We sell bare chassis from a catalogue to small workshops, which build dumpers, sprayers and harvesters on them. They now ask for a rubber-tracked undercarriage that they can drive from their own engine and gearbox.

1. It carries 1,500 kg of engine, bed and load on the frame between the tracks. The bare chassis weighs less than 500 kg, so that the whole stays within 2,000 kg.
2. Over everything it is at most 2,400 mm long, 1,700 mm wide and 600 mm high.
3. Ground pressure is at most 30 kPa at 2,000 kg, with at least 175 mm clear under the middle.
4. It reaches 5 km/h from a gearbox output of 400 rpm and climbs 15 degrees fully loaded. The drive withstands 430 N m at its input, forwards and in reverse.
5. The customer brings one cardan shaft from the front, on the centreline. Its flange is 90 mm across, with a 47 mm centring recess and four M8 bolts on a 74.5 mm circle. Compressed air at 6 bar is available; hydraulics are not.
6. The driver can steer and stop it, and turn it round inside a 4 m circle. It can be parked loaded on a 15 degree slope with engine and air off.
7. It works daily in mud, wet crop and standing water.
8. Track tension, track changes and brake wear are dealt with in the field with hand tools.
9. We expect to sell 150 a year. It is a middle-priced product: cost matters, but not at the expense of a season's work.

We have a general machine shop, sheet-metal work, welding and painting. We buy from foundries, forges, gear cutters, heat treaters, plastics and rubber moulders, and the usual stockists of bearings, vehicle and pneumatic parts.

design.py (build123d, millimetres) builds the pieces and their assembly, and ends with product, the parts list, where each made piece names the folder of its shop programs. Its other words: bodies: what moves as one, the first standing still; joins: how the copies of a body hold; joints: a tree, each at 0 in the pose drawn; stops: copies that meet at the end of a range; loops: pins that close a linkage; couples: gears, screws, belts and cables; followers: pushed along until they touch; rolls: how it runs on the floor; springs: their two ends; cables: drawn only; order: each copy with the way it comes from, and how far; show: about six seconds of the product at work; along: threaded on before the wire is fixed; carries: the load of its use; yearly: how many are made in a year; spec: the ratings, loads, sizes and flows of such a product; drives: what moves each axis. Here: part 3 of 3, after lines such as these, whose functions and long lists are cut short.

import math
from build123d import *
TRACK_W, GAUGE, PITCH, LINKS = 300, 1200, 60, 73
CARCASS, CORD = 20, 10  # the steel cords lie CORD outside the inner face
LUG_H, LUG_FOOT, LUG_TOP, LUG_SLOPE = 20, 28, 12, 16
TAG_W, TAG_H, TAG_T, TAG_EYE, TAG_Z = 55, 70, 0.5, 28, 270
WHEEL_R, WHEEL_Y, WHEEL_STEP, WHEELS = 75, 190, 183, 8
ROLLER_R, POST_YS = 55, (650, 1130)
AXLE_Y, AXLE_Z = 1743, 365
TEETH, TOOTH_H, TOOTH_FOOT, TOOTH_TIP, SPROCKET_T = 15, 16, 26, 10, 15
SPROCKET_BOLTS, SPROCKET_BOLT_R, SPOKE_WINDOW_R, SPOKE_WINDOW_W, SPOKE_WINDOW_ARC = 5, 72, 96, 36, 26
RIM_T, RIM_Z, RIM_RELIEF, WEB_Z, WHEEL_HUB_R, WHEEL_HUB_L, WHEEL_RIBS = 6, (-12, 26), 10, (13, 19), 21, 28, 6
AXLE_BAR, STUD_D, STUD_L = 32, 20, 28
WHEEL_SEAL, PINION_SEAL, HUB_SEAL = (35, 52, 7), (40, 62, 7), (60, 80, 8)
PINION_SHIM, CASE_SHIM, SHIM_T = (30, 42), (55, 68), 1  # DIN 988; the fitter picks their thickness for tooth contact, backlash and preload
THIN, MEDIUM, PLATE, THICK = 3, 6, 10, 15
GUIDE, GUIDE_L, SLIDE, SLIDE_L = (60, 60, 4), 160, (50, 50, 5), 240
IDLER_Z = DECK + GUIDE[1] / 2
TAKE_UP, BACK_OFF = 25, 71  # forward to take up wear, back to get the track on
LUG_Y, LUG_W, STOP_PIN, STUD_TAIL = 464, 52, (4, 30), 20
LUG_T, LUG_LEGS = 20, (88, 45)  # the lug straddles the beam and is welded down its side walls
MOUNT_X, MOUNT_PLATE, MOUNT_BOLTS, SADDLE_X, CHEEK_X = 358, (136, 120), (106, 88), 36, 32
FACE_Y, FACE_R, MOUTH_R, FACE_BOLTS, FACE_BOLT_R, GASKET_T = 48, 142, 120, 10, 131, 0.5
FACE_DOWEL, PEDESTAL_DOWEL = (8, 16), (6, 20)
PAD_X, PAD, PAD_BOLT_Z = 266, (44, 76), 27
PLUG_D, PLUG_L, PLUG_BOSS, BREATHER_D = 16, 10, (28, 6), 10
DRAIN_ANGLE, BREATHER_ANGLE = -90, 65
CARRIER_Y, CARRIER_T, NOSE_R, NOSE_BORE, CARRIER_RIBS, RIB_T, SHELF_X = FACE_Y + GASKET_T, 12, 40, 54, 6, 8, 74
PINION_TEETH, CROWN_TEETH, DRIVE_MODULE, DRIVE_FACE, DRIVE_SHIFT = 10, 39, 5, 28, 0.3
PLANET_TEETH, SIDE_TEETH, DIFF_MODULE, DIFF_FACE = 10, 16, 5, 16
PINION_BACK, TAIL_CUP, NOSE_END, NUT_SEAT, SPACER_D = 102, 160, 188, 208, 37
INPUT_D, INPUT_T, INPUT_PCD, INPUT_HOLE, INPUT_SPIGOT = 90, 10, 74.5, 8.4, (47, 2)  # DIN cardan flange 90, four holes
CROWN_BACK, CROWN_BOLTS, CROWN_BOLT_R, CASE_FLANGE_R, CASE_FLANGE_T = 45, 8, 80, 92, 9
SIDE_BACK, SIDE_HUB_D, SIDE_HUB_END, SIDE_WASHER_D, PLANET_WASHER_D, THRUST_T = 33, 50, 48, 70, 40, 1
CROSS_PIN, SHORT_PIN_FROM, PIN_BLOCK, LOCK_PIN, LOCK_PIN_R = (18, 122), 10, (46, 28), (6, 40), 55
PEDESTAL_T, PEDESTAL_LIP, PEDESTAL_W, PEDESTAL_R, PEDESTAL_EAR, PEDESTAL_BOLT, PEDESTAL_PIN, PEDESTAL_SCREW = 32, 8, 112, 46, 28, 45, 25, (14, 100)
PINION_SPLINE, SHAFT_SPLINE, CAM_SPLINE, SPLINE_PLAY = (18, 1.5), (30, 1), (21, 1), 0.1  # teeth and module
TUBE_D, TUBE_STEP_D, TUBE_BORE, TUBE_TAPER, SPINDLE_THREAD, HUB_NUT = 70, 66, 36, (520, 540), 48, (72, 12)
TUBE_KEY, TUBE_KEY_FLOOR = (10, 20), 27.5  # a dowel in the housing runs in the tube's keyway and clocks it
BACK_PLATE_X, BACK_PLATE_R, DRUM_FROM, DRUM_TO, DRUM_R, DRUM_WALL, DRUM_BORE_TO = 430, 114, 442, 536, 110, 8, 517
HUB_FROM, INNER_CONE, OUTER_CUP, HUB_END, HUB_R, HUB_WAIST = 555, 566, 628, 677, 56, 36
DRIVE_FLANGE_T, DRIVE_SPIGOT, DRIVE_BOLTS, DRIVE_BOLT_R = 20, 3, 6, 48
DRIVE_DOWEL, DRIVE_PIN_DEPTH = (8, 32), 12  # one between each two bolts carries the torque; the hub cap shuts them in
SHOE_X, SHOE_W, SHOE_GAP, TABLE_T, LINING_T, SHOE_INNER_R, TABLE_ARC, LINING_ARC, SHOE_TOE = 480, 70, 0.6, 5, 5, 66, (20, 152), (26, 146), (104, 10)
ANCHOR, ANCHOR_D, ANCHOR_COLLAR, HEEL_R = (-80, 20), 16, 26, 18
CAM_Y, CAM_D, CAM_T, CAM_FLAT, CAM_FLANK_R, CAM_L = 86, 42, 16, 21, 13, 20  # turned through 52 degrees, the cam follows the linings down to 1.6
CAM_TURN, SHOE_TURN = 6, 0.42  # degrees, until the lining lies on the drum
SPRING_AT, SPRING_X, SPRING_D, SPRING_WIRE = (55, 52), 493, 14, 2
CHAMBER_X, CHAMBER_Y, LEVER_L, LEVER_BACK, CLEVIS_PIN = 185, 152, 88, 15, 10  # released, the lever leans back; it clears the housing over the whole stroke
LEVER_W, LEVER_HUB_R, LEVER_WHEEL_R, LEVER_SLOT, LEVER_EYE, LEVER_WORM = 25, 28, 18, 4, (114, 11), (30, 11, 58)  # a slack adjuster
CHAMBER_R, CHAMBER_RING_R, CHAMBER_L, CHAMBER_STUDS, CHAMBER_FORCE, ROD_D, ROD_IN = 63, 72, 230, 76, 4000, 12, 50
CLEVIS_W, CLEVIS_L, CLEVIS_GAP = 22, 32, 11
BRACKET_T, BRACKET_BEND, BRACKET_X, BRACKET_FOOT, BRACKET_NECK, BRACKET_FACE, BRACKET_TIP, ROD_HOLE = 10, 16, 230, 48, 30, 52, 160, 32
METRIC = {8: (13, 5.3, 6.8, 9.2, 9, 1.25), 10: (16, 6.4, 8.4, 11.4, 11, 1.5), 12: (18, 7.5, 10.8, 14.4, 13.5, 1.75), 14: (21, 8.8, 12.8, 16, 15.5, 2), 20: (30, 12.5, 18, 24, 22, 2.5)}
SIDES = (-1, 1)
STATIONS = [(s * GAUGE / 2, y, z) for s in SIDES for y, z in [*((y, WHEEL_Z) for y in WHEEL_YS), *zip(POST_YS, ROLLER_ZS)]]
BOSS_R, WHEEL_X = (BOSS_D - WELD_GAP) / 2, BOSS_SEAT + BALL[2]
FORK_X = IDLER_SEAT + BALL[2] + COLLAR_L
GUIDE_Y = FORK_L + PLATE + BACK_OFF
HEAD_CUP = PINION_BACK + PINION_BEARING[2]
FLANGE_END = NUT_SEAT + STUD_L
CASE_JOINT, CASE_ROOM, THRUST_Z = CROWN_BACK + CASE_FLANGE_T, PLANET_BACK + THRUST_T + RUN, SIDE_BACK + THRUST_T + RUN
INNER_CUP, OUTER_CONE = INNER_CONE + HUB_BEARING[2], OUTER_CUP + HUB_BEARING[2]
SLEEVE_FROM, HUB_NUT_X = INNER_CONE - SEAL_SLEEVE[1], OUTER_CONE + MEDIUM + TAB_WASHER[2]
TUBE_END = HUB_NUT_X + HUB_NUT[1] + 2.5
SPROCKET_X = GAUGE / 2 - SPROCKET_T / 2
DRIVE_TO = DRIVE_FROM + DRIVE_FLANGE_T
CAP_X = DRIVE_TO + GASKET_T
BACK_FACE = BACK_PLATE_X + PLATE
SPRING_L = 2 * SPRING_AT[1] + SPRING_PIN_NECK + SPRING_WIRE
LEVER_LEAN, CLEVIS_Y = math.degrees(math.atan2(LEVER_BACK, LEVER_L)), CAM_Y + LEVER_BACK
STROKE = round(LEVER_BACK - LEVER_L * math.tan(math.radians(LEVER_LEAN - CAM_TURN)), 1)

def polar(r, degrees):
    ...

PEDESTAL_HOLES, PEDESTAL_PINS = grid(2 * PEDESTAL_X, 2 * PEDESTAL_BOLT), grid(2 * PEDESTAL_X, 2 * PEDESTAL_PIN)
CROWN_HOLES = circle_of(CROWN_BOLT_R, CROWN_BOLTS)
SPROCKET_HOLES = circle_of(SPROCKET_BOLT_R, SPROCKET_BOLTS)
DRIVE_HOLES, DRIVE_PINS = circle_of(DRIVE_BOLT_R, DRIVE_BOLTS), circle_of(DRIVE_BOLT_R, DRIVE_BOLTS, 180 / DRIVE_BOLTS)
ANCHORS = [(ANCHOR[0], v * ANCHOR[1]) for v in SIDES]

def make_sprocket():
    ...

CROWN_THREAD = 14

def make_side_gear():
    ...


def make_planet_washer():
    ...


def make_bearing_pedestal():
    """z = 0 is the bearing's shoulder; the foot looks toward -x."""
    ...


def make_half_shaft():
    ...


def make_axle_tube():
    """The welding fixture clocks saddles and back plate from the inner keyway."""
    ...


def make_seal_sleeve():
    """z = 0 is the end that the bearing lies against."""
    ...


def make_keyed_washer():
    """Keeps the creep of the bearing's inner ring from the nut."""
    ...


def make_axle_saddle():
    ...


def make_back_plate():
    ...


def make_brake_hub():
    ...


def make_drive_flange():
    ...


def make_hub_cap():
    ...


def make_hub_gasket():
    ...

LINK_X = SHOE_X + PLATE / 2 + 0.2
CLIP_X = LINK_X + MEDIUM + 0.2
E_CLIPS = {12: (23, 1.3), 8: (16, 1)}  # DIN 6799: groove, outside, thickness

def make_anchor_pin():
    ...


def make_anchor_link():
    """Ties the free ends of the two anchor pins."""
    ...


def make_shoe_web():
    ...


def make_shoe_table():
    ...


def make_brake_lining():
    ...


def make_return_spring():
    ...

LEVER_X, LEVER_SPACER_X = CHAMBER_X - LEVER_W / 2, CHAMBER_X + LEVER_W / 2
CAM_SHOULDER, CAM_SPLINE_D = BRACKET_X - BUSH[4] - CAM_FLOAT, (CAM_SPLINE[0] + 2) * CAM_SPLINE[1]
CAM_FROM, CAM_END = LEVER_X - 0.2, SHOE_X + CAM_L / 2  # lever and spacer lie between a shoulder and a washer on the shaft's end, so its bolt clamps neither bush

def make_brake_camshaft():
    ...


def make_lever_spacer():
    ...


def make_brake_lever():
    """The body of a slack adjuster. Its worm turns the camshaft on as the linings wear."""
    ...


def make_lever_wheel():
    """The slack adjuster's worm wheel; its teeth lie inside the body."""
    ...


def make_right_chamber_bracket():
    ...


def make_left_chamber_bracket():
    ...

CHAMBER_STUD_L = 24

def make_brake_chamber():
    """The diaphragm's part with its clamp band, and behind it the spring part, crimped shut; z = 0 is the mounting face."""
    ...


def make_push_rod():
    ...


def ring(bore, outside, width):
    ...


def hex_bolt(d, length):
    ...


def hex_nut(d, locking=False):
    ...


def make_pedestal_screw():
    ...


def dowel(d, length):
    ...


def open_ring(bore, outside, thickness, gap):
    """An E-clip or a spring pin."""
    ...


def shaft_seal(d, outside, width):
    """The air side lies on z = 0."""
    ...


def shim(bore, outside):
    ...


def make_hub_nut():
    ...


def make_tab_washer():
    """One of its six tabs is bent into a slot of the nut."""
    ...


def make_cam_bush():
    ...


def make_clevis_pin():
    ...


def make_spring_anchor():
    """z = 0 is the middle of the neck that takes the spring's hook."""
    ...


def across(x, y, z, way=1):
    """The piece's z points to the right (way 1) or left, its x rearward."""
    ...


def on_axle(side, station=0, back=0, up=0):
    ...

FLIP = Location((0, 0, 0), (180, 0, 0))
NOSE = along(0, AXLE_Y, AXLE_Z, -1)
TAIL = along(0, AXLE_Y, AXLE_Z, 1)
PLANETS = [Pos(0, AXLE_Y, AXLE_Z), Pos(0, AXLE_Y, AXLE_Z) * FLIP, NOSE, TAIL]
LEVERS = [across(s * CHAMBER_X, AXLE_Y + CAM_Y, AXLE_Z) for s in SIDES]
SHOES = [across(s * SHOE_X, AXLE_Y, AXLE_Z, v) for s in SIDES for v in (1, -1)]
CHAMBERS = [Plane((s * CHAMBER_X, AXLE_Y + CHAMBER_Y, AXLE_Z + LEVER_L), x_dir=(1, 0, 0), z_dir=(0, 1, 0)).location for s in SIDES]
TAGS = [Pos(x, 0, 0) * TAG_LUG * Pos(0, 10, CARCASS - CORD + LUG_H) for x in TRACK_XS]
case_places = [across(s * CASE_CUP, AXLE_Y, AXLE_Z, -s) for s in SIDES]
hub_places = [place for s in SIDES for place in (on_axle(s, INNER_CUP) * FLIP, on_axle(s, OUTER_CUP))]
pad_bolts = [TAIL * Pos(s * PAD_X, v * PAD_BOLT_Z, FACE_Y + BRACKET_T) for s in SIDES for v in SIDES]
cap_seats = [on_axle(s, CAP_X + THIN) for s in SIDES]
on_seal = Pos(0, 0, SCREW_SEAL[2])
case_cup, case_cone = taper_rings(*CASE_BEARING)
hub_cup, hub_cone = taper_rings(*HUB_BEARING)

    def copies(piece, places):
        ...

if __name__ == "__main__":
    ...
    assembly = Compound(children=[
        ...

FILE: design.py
        *copies(make_planet_washer(), PLANETS),  # Planet washer
        *copies(make_side_gear(), [on_axle(s) for s in SIDES]),  # Side gear
        *copies(ring(SIDE_HUB_D, SIDE_WASHER_D, THRUST_T), [on_axle(s, THRUST_Z - THRUST_T) for s in SIDES]),  # Side washer
        *copies(case_cup, case_places),  # Case bearing outer ring
        *copies(case_cone, case_places),  # Case bearing inner ring
        *copies(shim(*CASE_SHIM), [place * Pos(0, 0, -SHIM_T) for place in case_places]),  # Case shim
        *copies(make_bearing_pedestal(), [place * Pos(0, 0, -SHIM_T) for place in case_places]),  # Bearing pedestal
        *copies(dowel(*PEDESTAL_DOWEL), [NOSE * Pos(x, y, CARRIER_Y - PEDESTAL_DOWEL[1] / 2) for x, y in PEDESTAL_PINS]),  # Pedestal dowel
        *copies(make_pedestal_screw(), [TAIL * Pos(x, y, PEDESTAL_EAR) for x, y in PEDESTAL_HOLES]),  # Pedestal screw
        *copies(make_axle_tube(), [on_axle(s) for s in SIDES]),  # Axle tube
        *copies(dowel(*TUBE_KEY), [TAIL * Pos(s * PAD_X, 0, FACE_Y - TUBE_KEY[1]) for s in SIDES]),  # Tube key
        *copies(make_seal_sleeve(), [on_axle(s, INNER_CONE) * FLIP for s in SIDES]),  # Seal sleeve
        *copies(make_axle_saddle(), [across(s * MOUNT_X + u * SADDLE_X - PLATE / 2, AXLE_Y, AXLE_Z) for s in SIDES for u in SIDES]),  # Axle saddle
        *copies(make_back_plate(), [on_axle(s, BACK_PLATE_X) for s in SIDES]),  # Back plate
        *copies(make_anchor_pin(), [on_axle(s, 0, y, z) for s in SIDES for y, z in reversed(ANCHORS)]),  # Anchor pin
        *copies(make_half_shaft(), [on_axle(s) for s in SIDES]),  # Half shaft
        *copies(make_brake_hub(), [on_axle(s) for s in SIDES]),  # Brake hub
        *copies(hub_cup, hub_places),  # Hub bearing outer ring
        *copies(hub_cone, hub_places),  # Hub bearing inner ring
        *copies(shaft_seal(*HUB_SEAL), [on_axle(s, HUB_FROM) for s in SIDES]),  # Hub seal
        *copies(make_keyed_washer(), [on_axle(s, OUTER_CONE) for s in SIDES]),  # Keyed washer
        *copies(make_tab_washer(), [on_axle(s, OUTER_CONE + MEDIUM) for s in SIDES]),  # Tab washer
        *copies(make_hub_nut(), [on_axle(s, HUB_NUT_X) for s in SIDES]),  # Hub nut
        *copies(dowel(*DRIVE_DOWEL), [on_axle(s, HUB_END - DRIVE_PIN_DEPTH) * Pos(x, y) for s in SIDES for x, y in DRIVE_PINS]),  # Drive dowel
        *copies(make_drive_flange(), [on_axle(s) for s in SIDES]),  # Drive flange
        *copies(make_hub_gasket(), [on_axle(s, x) for s in SIDES for x in (HUB_END, DRIVE_TO)]),  # Hub gasket
        *copies(make_hub_cap(), [on_axle(s, CAP_X) for s in SIDES]),  # Hub cap
        *copies(hex_bolt(10, 20), [place * on_seal for place in cap_seats]),  # Shaft screw
        *copies(hex_bolt(8, 40), [on_axle(s, CAP_X + THIN) * Pos(x, y) for s in SIDES for x, y in DRIVE_HOLES]),  # Flange bolt
        *copies(make_sprocket(), [on_axle(s, SPROCKET_X) for s in SIDES]),  # Sprocket
        *copies(hex_bolt(12, 30), [on_axle(s, SPROCKET_X + SPROCKET_T) * Pos(x, y) for s in SIDES for x, y in SPROCKET_HOLES]),  # Sprocket bolt
        *copies(make_shoe_web(), SHOES),  # Shoe web
        *copies(make_shoe_table(), SHOES),  # Shoe table
        *copies(make_brake_lining(), SHOES),  # Brake lining
        *copies(make_anchor_link(), [on_axle(s, LINK_X, ANCHOR[0]) for s in SIDES]),  # Anchor link
        *copies(open_ring(12, *E_CLIPS[12], 10), [on_axle(s, CLIP_X, y, z) for s in SIDES for y, z in reversed(ANCHORS)]),  # Shoe clip
        *copies(make_spring_anchor(), [on_axle(s, SPRING_X, SPRING_AT[0], v * SPRING_AT[1]) for s in SIDES for v in (1, -1)]),  # Spring anchor
        *copies(make_return_spring(), [Location((s * SPRING_X, AXLE_Y + SPRING_AT[0], AXLE_Z - SPRING_L / 2), (0, 0, 90)) for s in SIDES]),  # Return spring
        *copies(make_brake_camshaft(), [on_axle(s, 0, CAM_Y) for s in SIDES]),  # Brake camshaft
        *copies(make_cam_bush(), [place for s in SIDES for place in (on_axle(s, BACK_FACE, CAM_Y), on_axle(s, BRACKET_X, CAM_Y) * FLIP)]),  # Cam bush
        *copies(make_lever_spacer(), [on_axle(s, LEVER_SPACER_X, CAM_Y) for s in SIDES]),  # Lever spacer
        *copies(make_brake_lever(), [place * Rot(0, 0, -LEVER_LEAN) for place in LEVERS]),  # Brake lever
        *copies(make_lever_wheel(), LEVERS),  # Lever wheel
        *copies(ring(10.5, 30, 2.5), [on_axle(s, CAM_FROM, CAM_Y) * FLIP for s in SIDES]),  # Lever washer
        *copies(hex_bolt(10, 20), [on_axle(s, CAM_FROM - 2.5, CAM_Y) * FLIP for s in SIDES]),  # Lever bolt
        Pos(0, AXLE_Y, AXLE_Z) * make_left_chamber_bracket(),  # Left chamber bracket-1
        Pos(0, AXLE_Y, AXLE_Z) * make_right_chamber_bracket(),  # Right chamber bracket-1
        *copies(hex_bolt(10, 25), pad_bolts),  # Bracket bolt
        *copies(make_brake_chamber(), CHAMBERS),  # Brake chamber
        *copies(make_push_rod(), CHAMBERS),  # Push rod
        *copies(hex_nut(10, locking=True), [place * Pos(0, v * CHAMBER_STUDS / 2, -BRACKET_T) * FLIP for place in CHAMBERS for v in SIDES]),  # Chamber nut
        *copies(make_clevis_pin(), [on_axle(s, CHAMBER_X - CLEVIS_W / 2, CLEVIS_Y, LEVER_L) for s in SIDES]),  # Clevis pin
        *copies(open_ring(8, *E_CLIPS[8], 6.6), [on_axle(s, CHAMBER_X + CLEVIS_W / 2 + 0.2, CLEVIS_Y, LEVER_L) for s in SIDES]),  # Clevis clip
    ])


# ---------------------------------------------------------------- product

def named(piece, *numbers):
    return [f"{piece}-{n}" for n in numbers]


def each(piece, count):
    return named(piece, *range(1, count + 1))


def pair(piece, k):
    """The two copies that belong to axle or side k."""
    return named(piece, 2 * k - 1, 2 * k)


def of_side(piece, count, k):
    """The copies on side k, where each side has so many."""
    return each(piece, k * count)[-count:]


def made(name, material, finish="black paint", **more):
    return {name: {"folder": name.lower().replace(" ", "_"), "material": material, "finish": finish, **more}}


def bought(name, what, **more):
    return {name: {"bought": what, **more}}


def thread(male, d, pitch, start, end):
    return {"male": male, "d": d, "pitch": pitch, "from": list(start), "to": list(end)}


def put(what, way=None, travel=0):
    return {"put": what, "from": list(way), "travel": travel} if way else {"put": what}


def hinge(name, on, at, axis=(1, 0, 0), **more):
    return {"name": name, "type": "hinge", "on": on, "moves": name, "at": list(at), "axis": list(axis), **more}


S355, S235, C45, CRMO, CASE_STEEL = "structural steel S355", "mild steel S235", "steel C45", "alloy steel 42CrMo4", "case-hardening steel 16MnCr5"
WEAR_STEEL, IRON, DUCTILE, BRIGHT = "wear steel 450 HB", "cast iron", "ductile iron", "bright steel"
LEFT, RIGHT, FRONT, REAR, UP, DOWN = (-1, 0, 0), (1, 0, 0), (0, -1, 0), (0, 1, 0), (0, 0, 1), (0, 0, -1)
HANDS = [(1, "left", -1), (2, "right", 1)]
COUNT = len(STATIONS)
PER_SIDE = COUNT // 2
RACE = {"material": "bearing steel 100Cr6", "finish": "ground steel"}
GEAR = {"material": CASE_STEEL, "finish": "grey steel"}
SEAL = {"material": "rubber NBR", "finish": "black rubber"}
CHAMBER = "air brake chamber type 12/16, a diaphragm cylinder, 4 kN at 6 bar, 40 mm stroke, with a spring part of 4 kN that 5 bar holds off, release bolt, return spring and clevis"
ADJUSTER = f"manual slack adjuster with self-locking worm, spline {CAM_SPLINE_D} x {CAM_SPLINE[0]} teeth, eyes at {LEVER_L} and {LEVER_EYE[0]}"
BONDED_SEAL = "bonded seal M10, 10.7 x 16 x 1.5, nitrile, 400 bar"


def station(k):
    """Name of the k-th live axle, and its two wheels."""
    side, n = divmod(k - 1, PER_SIDE)
    if n < WHEELS:
        return f"{HANDS[side][1]} road wheel {n + 1}", pair("Road wheel", side * WHEELS + n + 1)
    return f"{HANDS[side][1]} top roller {n - WHEELS + 1}", pair("Top roller", side * len(POST_YS) + n - WHEELS + 1)


pieces = {}
for name in ("Side beam", "Front cross member", "Rear cross member", "Guide tube", "Tension lug", "Front post", "Rear post", "Post brace", "Bearing boss", "Axle cheek", "Axle seat", "Clamp plate",
             "Cross end plate", "Cross gusset", "Fork arm", "Fork yoke", "Slide bar", "Slide plug", "Axle saddle", "Back plate", "Anchor pin", "Anchor link", "Left chamber bracket", "Right chamber bracket"):
    pieces |= made(name, S355)
for name in ("Front beam cap", "Rear beam cap", "Cross cap", "Hub cap", "Shoe table"):
    pieces |= made(name, S235)
for name in ("Road wheel", "Top roller", "Idler"):
    pieces |= made(name, DUCTILE)
for name in ("Axle housing", "Pinion carrier", "Brake hub"):
    pieces |= made(name, IRON)
for name in ("Sprocket", "Input flange", "Drive flange"):
    pieces |= made(name, C45)
for name, washer in (("Wheel axle", WHEEL_X + WHEEL_HUB_L), ("Idler axle", FORK_X + PLATE)):
    pieces |= made(name, C45, "zinc steel", threads=[thread(True, STUD_D, 2.5, (0, 0, s * (washer + 2)), (0, 0, s * (washer + STUD_L))) for s in SIDES])
pieces |= (

    made("Tension stud", S355, BRIGHT)
    | made("Seal collar", C45, "ground steel")
    | made("Seal sleeve", C45, "ground steel")
    | made("Keyed washer", WEAR_STEEL, "grey steel")
    | made("Lever spacer", S235)
    | made("Axle tube", S355, threads=[thread(True, SPINDLE_THREAD, 1.5, (0, 0, OUTER_CONE), (0, 0, TUBE_END))])
    | made("Axle cover", "steel DC01")
    | made("Gasket", "card", "grey card")
    | made("Hub gasket", "card", "grey card")
    | made("Differential case", DUCTILE, "grey steel")
    | made("Differential cover", DUCTILE, "grey steel")
    | made("Cross pin", CASE_STEEL, "ground steel")
    | made("Short pin", CASE_STEEL, "ground steel")
    | made("Pin block", C45, BRIGHT)
    | made("Bearing pedestal", C45, BRIGHT)
    | made("Pinion spacer", C45, BRIGHT)
    | made("Half shaft", CRMO, "grey steel")
    | made("Brake camshaft", CRMO, "blackened steel")
    | made("Shoe web", WEAR_STEEL)
    | made("Return spring", "spring steel", "blackened steel")
    | bought("Track", f"rubber track {TRACK_W} x {PITCH} x {LINKS}, endless, on forged cores and steel cords", material="rubber NR", finish="#262829 rubber", grams=55000)
    | bought("Shipping tag", "tie-on shipping tag 55 x 70", material="card", finish="white card", grams=2)
    | bought("Drive pinion", f"bevel pinion, module {DRIVE_MODULE}, {PINION_TEETH} teeth, splined, of a matched set", threads=[thread(True, STUD_D, 2.5, (0, 0, NUT_SEAT + 2), (0, 0, FLANGE_END))], grams=935, **GEAR)
    | bought("Crown wheel", f"bevel crown wheel, module {DRIVE_MODULE}, {CROWN_TEETH} teeth, of a matched set", grams=2765, **GEAR,
             threads=[thread(False, 10, 1.5, (x, y, CROWN_BACK), (x, y, CROWN_BACK - CROWN_THREAD)) for x, y in CROWN_HOLES])
    | bought("Side gear", f"differential side gear, module {DIFF_MODULE}, {SIDE_TEETH} teeth, splined", grams=515, **GEAR)
    | bought("Planet gear", f"differential planet gear, module {DIFF_MODULE}, {PLANET_TEETH} teeth", grams=158, **GEAR)
    | bought("Planet washer", f"spherical thrust washer {CROSS_PIN[0]} x {PLANET_WASHER_D} x {THRUST_T}, hardened, of the differential gear set", grams=8, **GEAR)
    | bought("Side washer", f"hardened thrust washer AS 5070, {SIDE_HUB_D} x {SIDE_WASHER_D} x {THRUST_T}", grams=15, **RACE)
    | bought("Wheel bearing inner ring", "BEARING 6205") | bought("Wheel bearing outer ring", "BEARING 6205")
    | bought("Pinion bearing inner ring", "taper roller bearing 30206, 30 x 62 x 17.25", grams=154, **RACE)
    | bought("Pinion bearing outer ring", "taper roller bearing 30206, 30 x 62 x 17.25", grams=76, **RACE)
    | bought("Case bearing inner ring", "taper roller bearing 32008, 40 x 68 x 19", grams=180, **RACE)
    | bought("Case bearing outer ring", "taper roller bearing 32008, 40 x 68 x 19", grams=90, **RACE)
    | bought("Hub bearing inner ring", "taper roller bearing 32010, 50 x 80 x 20", grams=245, **RACE)
    | bought("Hub bearing outer ring", "taper roller bearing 32010, 50 x 80 x 20", grams=120, **RACE)
    | bought("Wheel seal", "rotary shaft seal 35 x 52 x 7, type AS, nbr", grams=18, **SEAL)
    | bought("Pinion seal", "rotary shaft seal 40 x 62 x 7, type AS, nbr", grams=27, **SEAL)
    | bought("Hub seal", "rotary shaft seal 60 x 80 x 8, type AS, nbr", grams=38, **SEAL)
    | bought("Screw seal ring", BONDED_SEAL, material="zinc steel", finish="zinc steel", grams=0.9)
    | bought("Screw seal lip", BONDED_SEAL, grams=0.07, **SEAL)
    | bought("Pinion shim", "shim ring 30 x 42 x 1, steel, DIN 988", material="spring steel", finish=BRIGHT, grams=5)
    | bought("Case shim", "shim ring 55 x 68 x 1, steel, DIN 988", material="spring steel", finish=BRIGHT, grams=10)
    | bought("Hub nut", "slotted round nut M48 x 1.5, GB 812", material=C45, finish="blackened steel", grams=190, threads=[thread(False, SPINDLE_THREAD, 1.5, (0, 0, 0), (0, 0, HUB_NUT[1]))])
    | bought("Tab washer", "tab washer 48 for slotted round nuts, GB 858", material=S235, finish="blackened steel", grams=17)
    | bought("Drive dowel", "hardened dowel pin 8 m6 x 32, steel, ISO 8734", grams=12.6, **RACE)
    | bought("Cam bush", "flanged sintered bush 25 x 32 x 20, flange 39 x 3.5", material="sintered bronze", finish="bronze", grams=50)
    | bought("Brake lining", f"moulded brake lining {SHOE_W} x {LINING_T} for a {2 * DRUM_R} drum, friction 0.42", material="phenolic laminate", finish="#6b5a48 plastic", grams=150)
    | bought("Brake lever", ADJUSTER, material=C45, finish="black paint", grams=640)
    | bought("Lever wheel", ADJUSTER, grams=128, **GEAR)
    | bought("Brake chamber", CHAMBER, material="steel DC01", finish="black paint", grams=5500,
             threads=[thread(True, 10, 1.5, (0, v * CHAMBER_STUDS / 2, -2), (0, v * CHAMBER_STUDS / 2, -CHAMBER_STUD_L)) for v in SIDES])
    | bought("Push rod", CHAMBER, material=S235, finish="zinc steel", grams=200)
    | bought("Clevis pin", "grooved clevis pin 10 x 25", material=C45, finish="zinc steel", grams=17)
    | bought("Spring anchor", "grooved pin with neck DIN 1469 C 6 x 20", material=C45, finish="zinc steel", grams=4)
    | bought("Oil plug", "taper screw plug DIN906 M16x1.5", material=S235, finish="zinc steel", grams=13, threads=[thread(True, PLUG_D, 1.5, (0, 0, 0), (0, 0, -PLUG_L))])
    | bought("Breather", "axle breather M10x1, taper thread", material=S235, finish="zinc steel", grams=14, threads=[thread(True, BREATHER_D, 1, (0, 0, 0), (0, 0, -8))])
    | bought("Stop pin", "spring pin ISO 8752 4 x 30", material="spring steel", finish="blackened steel", grams=2)
    | bought("Lock pin", "spring pin ISO 8752 6 x 40", material="spring steel", finish="blackened steel", grams=5.3)
    | bought("Lever washer", "large washer ISO 7093 M10", material=S235, finish="zinc steel", grams=12)
)
# Bolts are of class 8.8, the pedestal screws and the crown, flange and sprocket bolts 10.9. Every screw in a tapped hole goes in with medium threadlocker.
for name, size in {"Mount bolt": "ISO4017 M12x160", "Mount nut": "ISO7040 M12", "Axle washer": "ISO7089 M20", "Axle nut": "ISO7040 M20", "Tension nut": "ISO4032 M20", "Carrier dowel": "ISO2338 8x16",
                   "Pedestal dowel": "ISO2338 6x20", "Carrier bolt": "ISO4017 M10x30", "Cover bolt": "ISO4017 M10x20", "Crown bolt": "ISO4017 M10x30", "Pedestal screw": "ISO4762 M14x100",
                   "Flange bolt": "ISO4017 M8x40", "Sprocket bolt": "ISO4017 M12x30", "Shoe clip": "DIN6799 12", "Clevis clip": "DIN6799 8", "Lever bolt": "ISO4017 M10x20",
                   "Bracket bolt": "ISO4017 M10x25", "Tube key": "ISO2338 10x20", "Shaft screw": "ISO4017 M10x20", "Chamber nut": "ISO7040 M10"}.items():
    pieces |= bought(name, size)


def screw_seal(n):
    """The first lie on the carrier, the next on the cover, the last two on the hub caps."""
    return [f"Screw seal ring-{n}", f"Screw seal lip-{n}"]


DIFFERENTIAL_AT = (0, AXLE_Y, AXLE_Z)
PLANET_WAYS = [UP, DOWN, FRONT, REAR]
bodies = {
    "frame": ["Rear cross member-1"],
    "input": ["Drive pinion-1", *each("Pinion shim", 2), "Pinion spacer-1", "Input flange-1", *each("Pinion bearing inner ring", 2), *named("Axle washer", 2 * COUNT + 5), *named("Axle nut", 2 * COUNT + 5)],
    "crown wheel": ["Crown wheel-1", "Differential case-1", "Differential cover-1", "Cross pin-1", *each("Short pin", 2), "Pin block-1", *each("Lock pin", 3), *each("Planet washer", 4), *each("Side washer", 2),
                    *each("Crown bolt", CROWN_BOLTS), *each("Case bearing inner ring", 2)],
}
joints = [hinge("input", "frame", (0, AXLE_Y - HEAD_CUP, AXLE_Z), REAR), hinge("crown wheel", "frame", DIFFERENTIAL_AT)]
couples = [{"follows": "crown wheel", "drive": "input", "ratio": -PINION_TEETH / CROWN_TEETH, "between": ["Crown wheel-1", "Drive pinion-1"]}]
for n, way in enumerate(PLANET_WAYS, 1):
    bodies[f"planet {n}"] = [f"Planet gear-{n}"]
    joints.append(hinge(f"planet {n}", "crown wheel", DIFFERENTIAL_AT, way))
    couples.append({"follows": f"planet {n}", "drive": "left side gear", "ratio": SIDE_TEETH / PLANET_TEETH, "between": [f"Planet gear-{n}", "Side gear-1"]})
couples.append({"follows": "right side gear", "drive": "planet 1", "ratio": -PLANET_TEETH / SIDE_TEETH, "between": ["Side gear-2", "Planet gear-1"]})
# All welds are MAG fillets. Linings are bonded hot. The axle tubes go into the warmed housing with retaining compound, which also seals them, their keys and the seal sleeves.
joins = [["Drive pinion-1", "Pinion bearing inner ring-1", "press"], ["Pinion carrier-1", "Pinion seal-1", "press"], *[["Differential case-1", copy, "press"] for copy in each("Lock pin", 3)],
         ["Differential cover-1", "Case bearing inner ring-1", "press"], ["Differential case-1", "Case bearing inner ring-2", "press"],
         *[["Pinion carrier-1", copy, "press"] for copy in each("Pinion bearing outer ring", 2) + each("Pedestal dowel", 4)],
         *[["Axle housing-1", copy, "press"] for copy in each("Carrier dowel", 2) + each("Tube key", 2) + each("Axle tube", 2)]]
loops, followers, springs, stops, drives, cables = [], [], [], [], [], []

# Wheels, rollers and idler go with their own track and its sprocket
for k, place in enumerate(STATIONS, 1):
    name, wheels = station(k)
    side = (k - 1) // PER_SIDE + 1
    bodies[name] = [f"Wheel axle-{k}", *wheels, *pair("Wheel bearing inner ring", k), *pair("Seal collar", k), *pair("Axle washer", k), *pair("Axle nut", k)]
    joints.append(hinge(name, "frame", place))
    couples.append({"follows": name, "drive": f"{HANDS[side - 1][1]} sprocket", "between": [wheels[0], f"Sprocket-{side}"], "belt": f"Track-{side}"})
    joins += [[f"Bearing boss-{k}", copy, "press"] for copy in pair("Wheel seal", k)]
    joins += [[f"Wheel axle-{k}", copy, "press"] for copy in pair("Wheel bearing inner ring", k)]

for k, hand, s in HANDS:
    x, idler, first = s * GAUGE / 2, COUNT + k, (k - 1) * PER_SIDE
    one = lambda *names: [f"{name}-{k}" for name in names]
    weld = lambda piece, others: [[piece, other, "weld"] for other in others]
    press = lambda piece, others: [[piece, other, "press"] for other in others]
    bracket, cam_at = f"{hand.title()} chamber bracket-1", (s * BACK_PLATE_X, AXLE_Y + CAM_Y, AXLE_Z)
    joins += (
        weld(f"Side beam-{k}", [*one("Front beam cap", "Rear beam cap", "Guide tube", "Tension lug", "Front post", "Rear post", "Cross end plate"), *pair("Post brace", k), *pair("Cross gusset", k), "Rear cross member-1",
                                *named("Bearing boss", *range(first + 1, first + WHEELS + 1))])
        + weld(f"Front post-{k}", [f"Bearing boss-{first + WHEELS + 1}", f"Post brace-{2 * k - 1}"]) + weld(f"Rear post-{k}", [f"Bearing boss-{first + WHEELS + 2}", f"Post brace-{2 * k}"])
        + weld(f"Cross end plate-{k}", ["Front cross member-1", f"Guide tube-{k}"]) + weld("Rear cross member-1", one("Cross cap") + pair("Cross gusset", k) + pair("Axle cheek", k)) + weld(f"Axle seat-{k}", pair("Axle cheek", k))
        + weld(f"Fork yoke-{k}", pair("Fork arm", k) + one("Slide bar")) + weld(f"Slide plug-{k}", one("Slide bar", "Tension stud"))
        + weld(f"Axle tube-{k}", pair("Axle saddle", k) + one("Back plate")) + weld(f"Back plate-{k}", pair("Anchor pin", k))
        + press(f"Tension stud-{k}", one("Stop pin")) + press(f"Idler-{k}", pair("Wheel bearing outer ring", idler) + pair("Wheel seal", idler)) + press(f"Idler axle-{k}", pair("Wheel bearing inner ring", idler))
        + press(f"Bearing pedestal-{k}", one("Case bearing outer ring")) + press(f"Brake hub-{k}", pair("Hub bearing outer ring", k) + one("Hub seal") + of_side("Drive dowel", DRIVE_BOLTS, k))
        + press(f"Axle tube-{k}", one("Seal sleeve")) + press(f"Back plate-{k}", [f"Cam bush-{2 * k - 1}"]) + press(bracket, [f"Cam bush-{2 * k}"])
    )
    bodies |= {
        f"{hand} sprocket": [*one("Sprocket", "Brake hub", "Hub seal", "Drive flange", "Hub cap", "Half shaft", "Shaft screw"), *pair("Hub bearing outer ring", k), *pair("Hub gasket", k), *screw_seal(2 * FACE_BOLTS + k),
                             *of_side("Drive dowel", DRIVE_BOLTS, k), *of_side("Flange bolt", DRIVE_BOLTS, k), *of_side("Sprocket bolt", SPROCKET_BOLTS, k)],
        f"{hand} side gear": one("Side gear"),
        f"{hand} tensioner": [*one("Fork yoke", "Slide bar", "Slide plug", "Tension stud", "Stop pin", "Idler axle"), *pair("Fork arm", k), *pair("Seal collar", idler),
                              *pair("Wheel bearing inner ring", idler), *pair("Axle washer", idler), *pair("Axle nut", idler)],
        f"{hand} idler": [f"Idler-{k}", *pair("Wheel bearing outer ring", idler), *pair("Wheel seal", idler)],
        f"{hand} tension nut": [f"Tension nut-{2 * k - 1}"],
        f"{hand} lock nut": [f"Tension nut-{2 * k}"],
        f"{hand} brake": one("Push rod", "Clevis pin", "Clevis clip"),
        f"{hand} cam": one("Brake camshaft", "Lever spacer", "Lever wheel", "Lever washer", "Lever bolt"),
        f"{hand} adjuster": one("Brake lever"),
    }
    turns = [360 * travel / METRIC[STUD_D][5] for travel in (-BACK_OFF, TAKE_UP)]
    on_stud = {"type": "screw", "on": f"{hand} tensioner", "axis": list(REAR), "pitch": METRIC[STUD_D][5]}
    joints += [
        hinge(f"{hand} side gear", "crown wheel", (s * SIDE_HUB_END, AXLE_Y, AXLE_Z)),
        hinge(f"{hand} sprocket", "frame", (s * INNER_CUP, AXLE_Y, AXLE_Z)),
        {"name": f"{hand} tensioner", "type": "slide", "on": "frame", "moves": f"{hand} tensioner", "at": [x, GUIDE_Y + GUIDE_L / 2, IDLER_Z], "axis": list(REAR), "range": [-TAKE_UP, BACK_OFF]},
        hinge(f"{hand} idler", f"{hand} tensioner", (x, 0, IDLER_Z)),
        {"name": f"{hand} lock nut", "moves": f"{hand} lock nut", "at": [x, LUG_Y + LUG_T, IDLER_Z], "range": [0, turns[1]], **on_stud},
        {"name": f"{hand} tension nut", "moves": f"{hand} tension nut", "at": [x, LUG_Y, IDLER_Z], "range": turns, "after": {f"{hand} lock nut": turns[1]}, **on_stud},
        # The ranges of brake and adjuster end where new linings meet the drum; worn ones let the rod run its 40 mm and the worm wind on
        {"name": f"{hand} brake", "type": "slide", "on": "frame", "moves": f"{hand} brake", "at": [s * CHAMBER_X, AXLE_Y + CHAMBER_Y, AXLE_Z + LEVER_L], "axis": list(FRONT), "range": [0, STROKE], "after": {f"{hand} adjuster": 0}},
        hinge(f"{hand} cam", "frame", cam_at),
        hinge(f"{hand} adjuster", f"{hand} cam", (s * CHAMBER_X, AXLE_Y + CAM_Y, AXLE_Z), LEFT, range=[0, CAM_TURN], after={f"{hand} brake": 0}, holds_by=one("Brake lever", "Lever wheel")),
    ]
    couples.append({"follows": f"{hand} idler", "drive": f"{hand} sprocket", "between": [f"Idler-{k}", f"Sprocket-{k}"], "belt": f"Track-{k}"})
    followers.append({"joint": f"{hand} tensioner", "between": [f"Tension nut-{2 * k - 1}", f"Tension lug-{k}"], "toward": 1})  # the track's pull keeps the nut on the lug
    stops += [{"joint": f"{hand} tensioner", "at": BACK_OFF, "between": one("Fork yoke", "Guide tube")}, {"joint": f"{hand} lock nut", "at": turns[1], "between": [f"Stop pin-{k}", f"Tension nut-{2 * k}"]},
              {"joint": f"{hand} tension nut", "at": turns[0], "between": [f"Slide plug-{k}", f"Tension nut-{2 * k - 1}"]}]
    loops += [{"type": "slot", "between": [f"{hand} adjuster", f"{hand} brake"], "at": [s * CHAMBER_X, AXLE_Y + CLEVIS_Y, AXLE_Z + LEVER_L], "axis": list(RIGHT), "along": [0, *polar(1, 90 - LEVER_LEAN)]},
              {"between": [f"{hand} side gear", f"{hand} sprocket"], "at": [s * SIDE_BACK, AXLE_Y + math.prod(SHAFT_SPLINE) / 2, AXLE_Z], "axis": list(RIGHT)}]
    drives.append({"joint": f"{hand} brake", "by": one("Brake chamber", "Push rod"), "rated": CHAMBER_FORCE, "peak": CHAMBER_FORCE, "speed": 100})
    for n, level, v in ((2 * k - 1, "upper", 1), (2 * k, "lower", -1)):
        shoe = f"{hand} {level} shoe"
        bodies[shoe] = [f"Shoe web-{n}", f"Shoe table-{n}", f"Brake lining-{n}", f"Spring anchor-{n}"]
        joints.append(hinge(shoe, "frame", (s * SHOE_X, AXLE_Y + ANCHOR[0], AXLE_Z + v * ANCHOR[1]), (v, 0, 0), range=[0, SHOE_TURN]))
        followers.append({"joint": shoe, "between": [f"Shoe web-{n}", f"Brake camshaft-{k}"], "toward": -1})
        joins += [[f"Shoe web-{n}", f"Shoe table-{n}", "weld"], [f"Shoe table-{n}", f"Brake lining-{n}", "glue"], [f"Shoe web-{n}", f"Spring anchor-{n}", "press"]]
    hook = lambda v: [s * SPRING_X, AXLE_Y + SPRING_AT[0], AXLE_Z + v * SPRING_L / 2]
    springs.append({"copy": f"Return spring-{k}", "from": [f"{hand} lower shoe", hook(-1)], "to": [f"{hand} upper shoe", hook(1)]})
    tie = [(TAGS[k - 1] * Pos(0, TAG_EYE - back, z)).position for back, z in ((0, 4), (0, -4), (6, -LUG_H - CORD))]
    cables.append({"d": 1.5, "finish": "white plastic", "through": [["frame", list(point), list((tie[1] - tie[0]).normalized())] for point in tie]})
    joins.append([f"Shipping tag-{k}", f"Track-{k}", "tie"])


def both_sides(step):
    """One step for the left side and one for the right, each from outboard."""
    return [step(k, (s, 0, 0)) for k, _, s in HANDS]


def opposite(way):
    return tuple(-v for v in way)


def at_end(piece, end, axles):
    return [pair(piece, k)[end] for k in axles]


def bearing(kind, *numbers):
    return [f"{kind} bearing {part} ring-{n}" for n in numbers for part in ("outer", "inner")]


LIVE = range(1, COUNT + 1)
ON_POSTS = [k for k in LIVE if (k - 1) % PER_SIDE >= WHEELS]

frame_steps = [
    put(["Rear cross member-1"]), put(each("Side beam", 2), DOWN, 60),
    *both_sides(lambda k, out: put(named("Bearing boss", *range((k - 1) * PER_SIDE + 1, (k - 1) * PER_SIDE + WHEELS + 1)), out, 140)),
    put(each("Front beam cap", 2), FRONT, 40), put(each("Rear beam cap", 2), REAR, 40), *both_sides(lambda k, out: put([f"Cross cap-{k}"], out, 30)),
    put(each("Guide tube", 2) + each("Tension lug", 2) + each("Front post", 2) + each("Rear post", 2), UP, 60), put(each("Post brace", 4) + each("Cross gusset", 4), UP, 150), put(named("Bearing boss", *ON_POSTS), UP, 60),
    *both_sides(lambda k, out: put([f"Cross end plate-{k}"], opposite(out), 30)), put(["Front cross member-1"], UP, 100), put(each("Axle cheek", 4), UP, 100), put(each("Axle seat", 2), UP, 40),
]
wheel_steps = [
    *[put(bearing("Wheel", 2 * k - 1), LEFT, 40) for k in LIVE], put(each("Wheel axle", COUNT), RIGHT, 200), *[put(bearing("Wheel", 2 * k), RIGHT, 80) for k in LIVE],
    *[step for end, way in enumerate((LEFT, RIGHT)) for step in (put(at_end("Wheel seal", end, LIVE), way, 70), put(at_end("Seal collar", end, LIVE), way, 70), put([station(k)[1][end] for k in LIVE], way, 90),
                                                                 put(at_end("Axle washer", end, LIVE), way, 40), put(at_end("Axle nut", end, LIVE), way, 40))],
]


def tensioner_steps(k, hand):
    n = COUNT + k
    return [
        {"group": f"{hand} idler", "steps": [
            put([f"Idler-{k}"]), put(bearing("Wheel", 2 * n - 1), LEFT, 40), put([f"Idler axle-{k}"], RIGHT, 130), put(bearing("Wheel", 2 * n), RIGHT, 80),
            *[put([pair(piece, n)[end]], way, 60) for piece in ("Wheel seal", "Seal collar") for end, way in enumerate((LEFT, RIGHT))]]},
        {"group": f"{hand} fork", "steps": [
            put([f"Slide plug-{k}"]), put([f"Tension stud-{k}"], REAR, 40), put([f"Slide bar-{k}"], FRONT, 40), put([f"Fork yoke-{k}"], FRONT, 30), put(pair("Fork arm", k), FRONT, 30),
            put([f"@{hand} idler"], FRONT, 80), *[put([pair(piece, n)[end]], way, 40) for piece in ("Axle washer", "Axle nut") for end, way in enumerate((LEFT, RIGHT))],
            put([f"Tension nut-{2 * k - 1}"], REAR, 110)]},
        put([f"@{hand} fork"], FRONT, 420), put([f"Tension nut-{2 * k}"], REAR, 70), put([f"Stop pin-{k}"], RIGHT, 40),
    ]


# A pinion or hub bearing is listed whole; the fitter presses its cup and its cone home apart, the cone onto its shim and shaft
# The input flange's spline goes on with sealant. The wheel bearings are packed with grease; the axle takes SAE 80W-90.
carrier_steps = [
    *[{"group": f"planet {n}", "steps": [put([f"Planet gear-{n}"]), put([f"Planet washer-{n}"], way, 20)]} for n, way in enumerate(PLANET_WAYS, 1)],
    # Each cup is pressed onto its shim while the pedestal lies flat on the press bed, so that no press force passes through the rollers.
    *[{"group": f"{hand} pedestal", "steps": [put([f"Bearing pedestal-{k}"]), put([f"Case shim-{k}"], (-s, 0, 0), 30), put([f"Case bearing outer ring-{k}"], (-s, 0, 0), 30)]} for k, hand, s in HANDS],
    {"group": "differential", "steps": [
        put(["Differential case-1"]), put(["Side washer-2"], LEFT, 120), put(["Side gear-2"], LEFT, 120),
        *[{"put": [f"@planet {n}"], "path": [[-10, -5.2 * y, -5.2 * z], [-90, 0, 0]]} for n, (_, y, z) in enumerate(PLANET_WAYS, 1)],
        put(["Pin block-1"], LEFT, 90), put(["Cross pin-1"], UP, 130), put(["Short pin-1"], FRONT, 70), put(["Short pin-2"], REAR, 70), put(each("Lock pin", 3), RIGHT, 70),
        put(["Side gear-1"], LEFT, 60), put(["Side washer-1"], LEFT, 30), put(["Differential cover-1"], LEFT, 50), put(["Crown wheel-1"], RIGHT, 160),
        put(each("Crown bolt", CROWN_BOLTS), LEFT, 40), *both_sides(lambda k, out: put([f"Case bearing inner ring-{k}"], out, 30)),
        *[put([f"@{hand} pedestal"], (s, 0, 0), 30) for _, hand, s in HANDS]]},
    {"group": "carrier", "steps": [
        put(["Pinion carrier-1"]), put(bearing("Pinion", 1), REAR, 90), put(["Pinion shim-1"], REAR, 90), put(["Drive pinion-1"], REAR, 210), put(["Pinion spacer-1"], FRONT, 130), put(["Pinion shim-2"], FRONT, 90),
        put(bearing("Pinion", 2), FRONT, 90), put(["Pinion seal-1"], FRONT, 70), put(["Input flange-1"], FRONT, 70), put(named("Axle washer", 2 * COUNT + 5), FRONT, 40), put(named("Axle nut", 2 * COUNT + 5), FRONT, 40),
        put(each("Pedestal dowel", 4), REAR, 20), put(["@differential"], REAR, 80), put(each("Pedestal screw", 4), REAR, 110)]},
]


def tube_steps(k, hand, out):
    return [
        {"group": f"{hand} back plate", "steps": [put([f"Back plate-{k}"]), put(pair("Anchor pin", k), out, 20)]},
        {"group": f"{hand} axle tube", "steps": [put([f"Axle tube-{k}"]), put(pair("Axle saddle", k), out, 370), put([f"@{hand} back plate"], out, 260), put([f"Cam bush-{2 * k - 1}"], out, 30), put([f"Seal sleeve-{k}"], out, 130)]},
        {"group": f"{hand} hub", "steps": [put([f"Brake hub-{k}"]), put(bearing("Hub", 2 * k - 1), opposite(out), 160), put([f"Hub seal-{k}"], opposite(out), 130), put(bearing("Hub", 2 * k), out, 60),
                                           put(of_side("Drive dowel", DRIVE_BOLTS, k), out, 30)]},
        *[{"group": f"shoe {n}", "steps": [put([f"Shoe web-{n}"]), put([f"Shoe table-{n}"], way, 60), put([f"Brake lining-{n}"], way, 60), put([f"Spring anchor-{n}"], out, 40)]} for n, way in ((2 * k - 1, UP), (2 * k, DOWN))],
    ]


def axle_end_steps(k, hand, out):
    inward = opposite(out)
    return [
        put([f"Tube key-{k}"], REAR, 30), put([f"@{hand} axle tube"], out, 80), put([f"{hand.title()} chamber bracket-1"], REAR, 40), put(pair("Bracket bolt", k), REAR, 40), put([f"Cam bush-{2 * k}"], inward, 30),
        put([f"Brake camshaft-{k}"], out, 330), put([f"Lever spacer-{k}"], inward, 55), put([f"Brake lever-{k}", f"Lever wheel-{k}"], inward, 27), put([f"Lever washer-{k}"], inward, 10), put([f"Lever bolt-{k}"], inward, 22),
        put([f"@shoe {2 * k - 1}"], out, 60), put([f"@shoe {2 * k}"], out, 60), put([f"Anchor link-{k}"], out, 40), put([f"Shoe clip-{2 * k - 1}"], FRONT, 20), put([f"Shoe clip-{2 * k}"], FRONT, 20), put([f"Return spring-{k}"], out, 40),
        put([f"Brake chamber-{k}", f"Push rod-{k}"], REAR, 90), *[{"put": [nut], "path": [[0, -15, 0], [45 * inward[0], 0, 0], [0, 0, 200]]} for nut in pair("Chamber nut", k)], put([f"Clevis pin-{k}"], inward, 30), put([f"Clevis clip-{k}"], FRONT, 20),
        put([f"@{hand} hub"], out, 250), put([f"Keyed washer-{k}"], out, 50), put([f"Tab washer-{k}"], out, 50), put([f"Hub nut-{k}"], out, 40), put([f"Half shaft-{k}"], out, 700),
        put([f"Hub gasket-{2 * k - 1}"], out, 30), put([f"Drive flange-{k}"], out, 40), put([f"Hub gasket-{2 * k}"], out, 20), put([f"Hub cap-{k}"], out, 20),
        put(of_side("Flange bolt", DRIVE_BOLTS, k), out, 50), put(screw_seal(2 * FACE_BOLTS + k), out, 10), put([f"Shaft screw-{k}"], out, 30),
        put([f"Sprocket-{k}"], out, 130), put(of_side("Sprocket bolt", SPROCKET_BOLTS, k), out, 40),
    ]


def radial(degrees):
    x, z = polar(1, degrees)
    return x, 0, z


axle_steps = [
    put(["Axle housing-1"]), put(each("Carrier dowel", 2), FRONT, 20), put(["Gasket-1"], FRONT, 20), put(["@carrier"], FRONT, 170),
    *[put(screw_seal(n + 1), FRONT, 10) for n in range(FACE_BOLTS)], put(each("Carrier bolt", FACE_BOLTS), FRONT, 40),
    put(["Gasket-2"], REAR, 70), put(["Axle cover-1"], REAR, 70), *[put(screw_seal(FACE_BOLTS + n + 1), REAR, 10) for n in range(FACE_BOLTS)], put(each("Cover bolt", FACE_BOLTS), REAR, 30),
    put(["Oil plug-1"], radial(DRAIN_ANGLE), 20), put(["Oil plug-2"], REAR, 20), put(["Breather-1"], radial(BREATHER_ANGLE), 20),
    *[step for k, hand, s in HANDS for step in axle_end_steps(k, hand, (s, 0, 0))],
]

order = [
    *frame_steps, *wheel_steps, *[step for k, hand, _ in HANDS for step in tensioner_steps(k, hand)],
    *carrier_steps, *[step for k, hand, s in HANDS for step in tube_steps(k, hand, (s, 0, 0))],
    {"group": "axle", "steps": axle_steps}, put(["@axle"], UP, 200), put(each("Clamp plate", 2), UP, 40), put(each("Mount bolt", 8), DOWN, 170), put(each("Mount nut", 8), UP, 50),
    {"put": each("Track", 2), "in_place": "wound"},  # an endless track is levered on from the side, with the tensioner backed off
    put(each("Shipping tag", 2), FRONT, 40),
]


def drive(turns, held, left, right, seconds):
    return {"move": {"input": 360 * turns * CROWN_TEETH / PINION_TEETH, "left side gear": 360 * held, "left brake": left, "right brake": right, "left adjuster": 0, "right adjuster": 0}, "seconds": seconds}


product = {
    "name": "Rubber-track undercarriage with differential drive axle",
    "yearly": 150,
    "pieces": pieces,
    "bodies": bodies,
    "joins": joins,
    "joints": joints,
    "stops": stops,
    "loops": loops,
    "couples": couples,
    "followers": followers,
    "springs": springs,
    # The chassis is sold without an engine: the buyer's cardan shaft turns the input flange. Its own drives are the two brake chambers.
    # To park, the springs in the chambers set both brakes once their air is shut off; the model shows them held off.
    "drives": drives,
    "rolls": {"along": list(REAR), "wheels": [["left road wheel 1", "Road wheel-1"]], "driven_by": "left road wheel 1"},
    # No electrics. Each chamber takes two of the buyer's hoses, air at 6 bar: one from a steering valve, one from a shuttle valve that joins this valve and the line that holds both springs off. The shuttle valves lie loose in the box and aren't drawn. The only cords are the tags' ties.
    "cables": cables,
    "order": order,
    "show": [
        drive(1, 0, 0, 0, 1.6),
        drive(1, 0, STROKE, 0, 0.4),
        drive(1.5, 0.5, STROKE, 0, 1.2),
        drive(1.5, 0.5, 0, STROKE, 0.4),
        drive(2, 0, 0, STROKE, 1.2),
        drive(2, 0, 0, 0, 0.4),
        drive(1, 0, 0, 0, 1.4),
    ],
    "carries": [{"on": ["Front cross member-1", "Rear cross member-1"], "newtons": 15000}],
    "spec": {
        "size": [2270, 1500, 540],
        "grams": 398000,
        "loads": [{"joint": "input", "newton_metres": 430}, *[{"joint": f"{hand} brake", "newtons": CHAMBER_FORCE} for _, hand, _ in HANDS]],  # the tracks slip at 430 N m
        "mates": [["Input flange-1", f"PCD {INPUT_PCD}"]],
    },
}
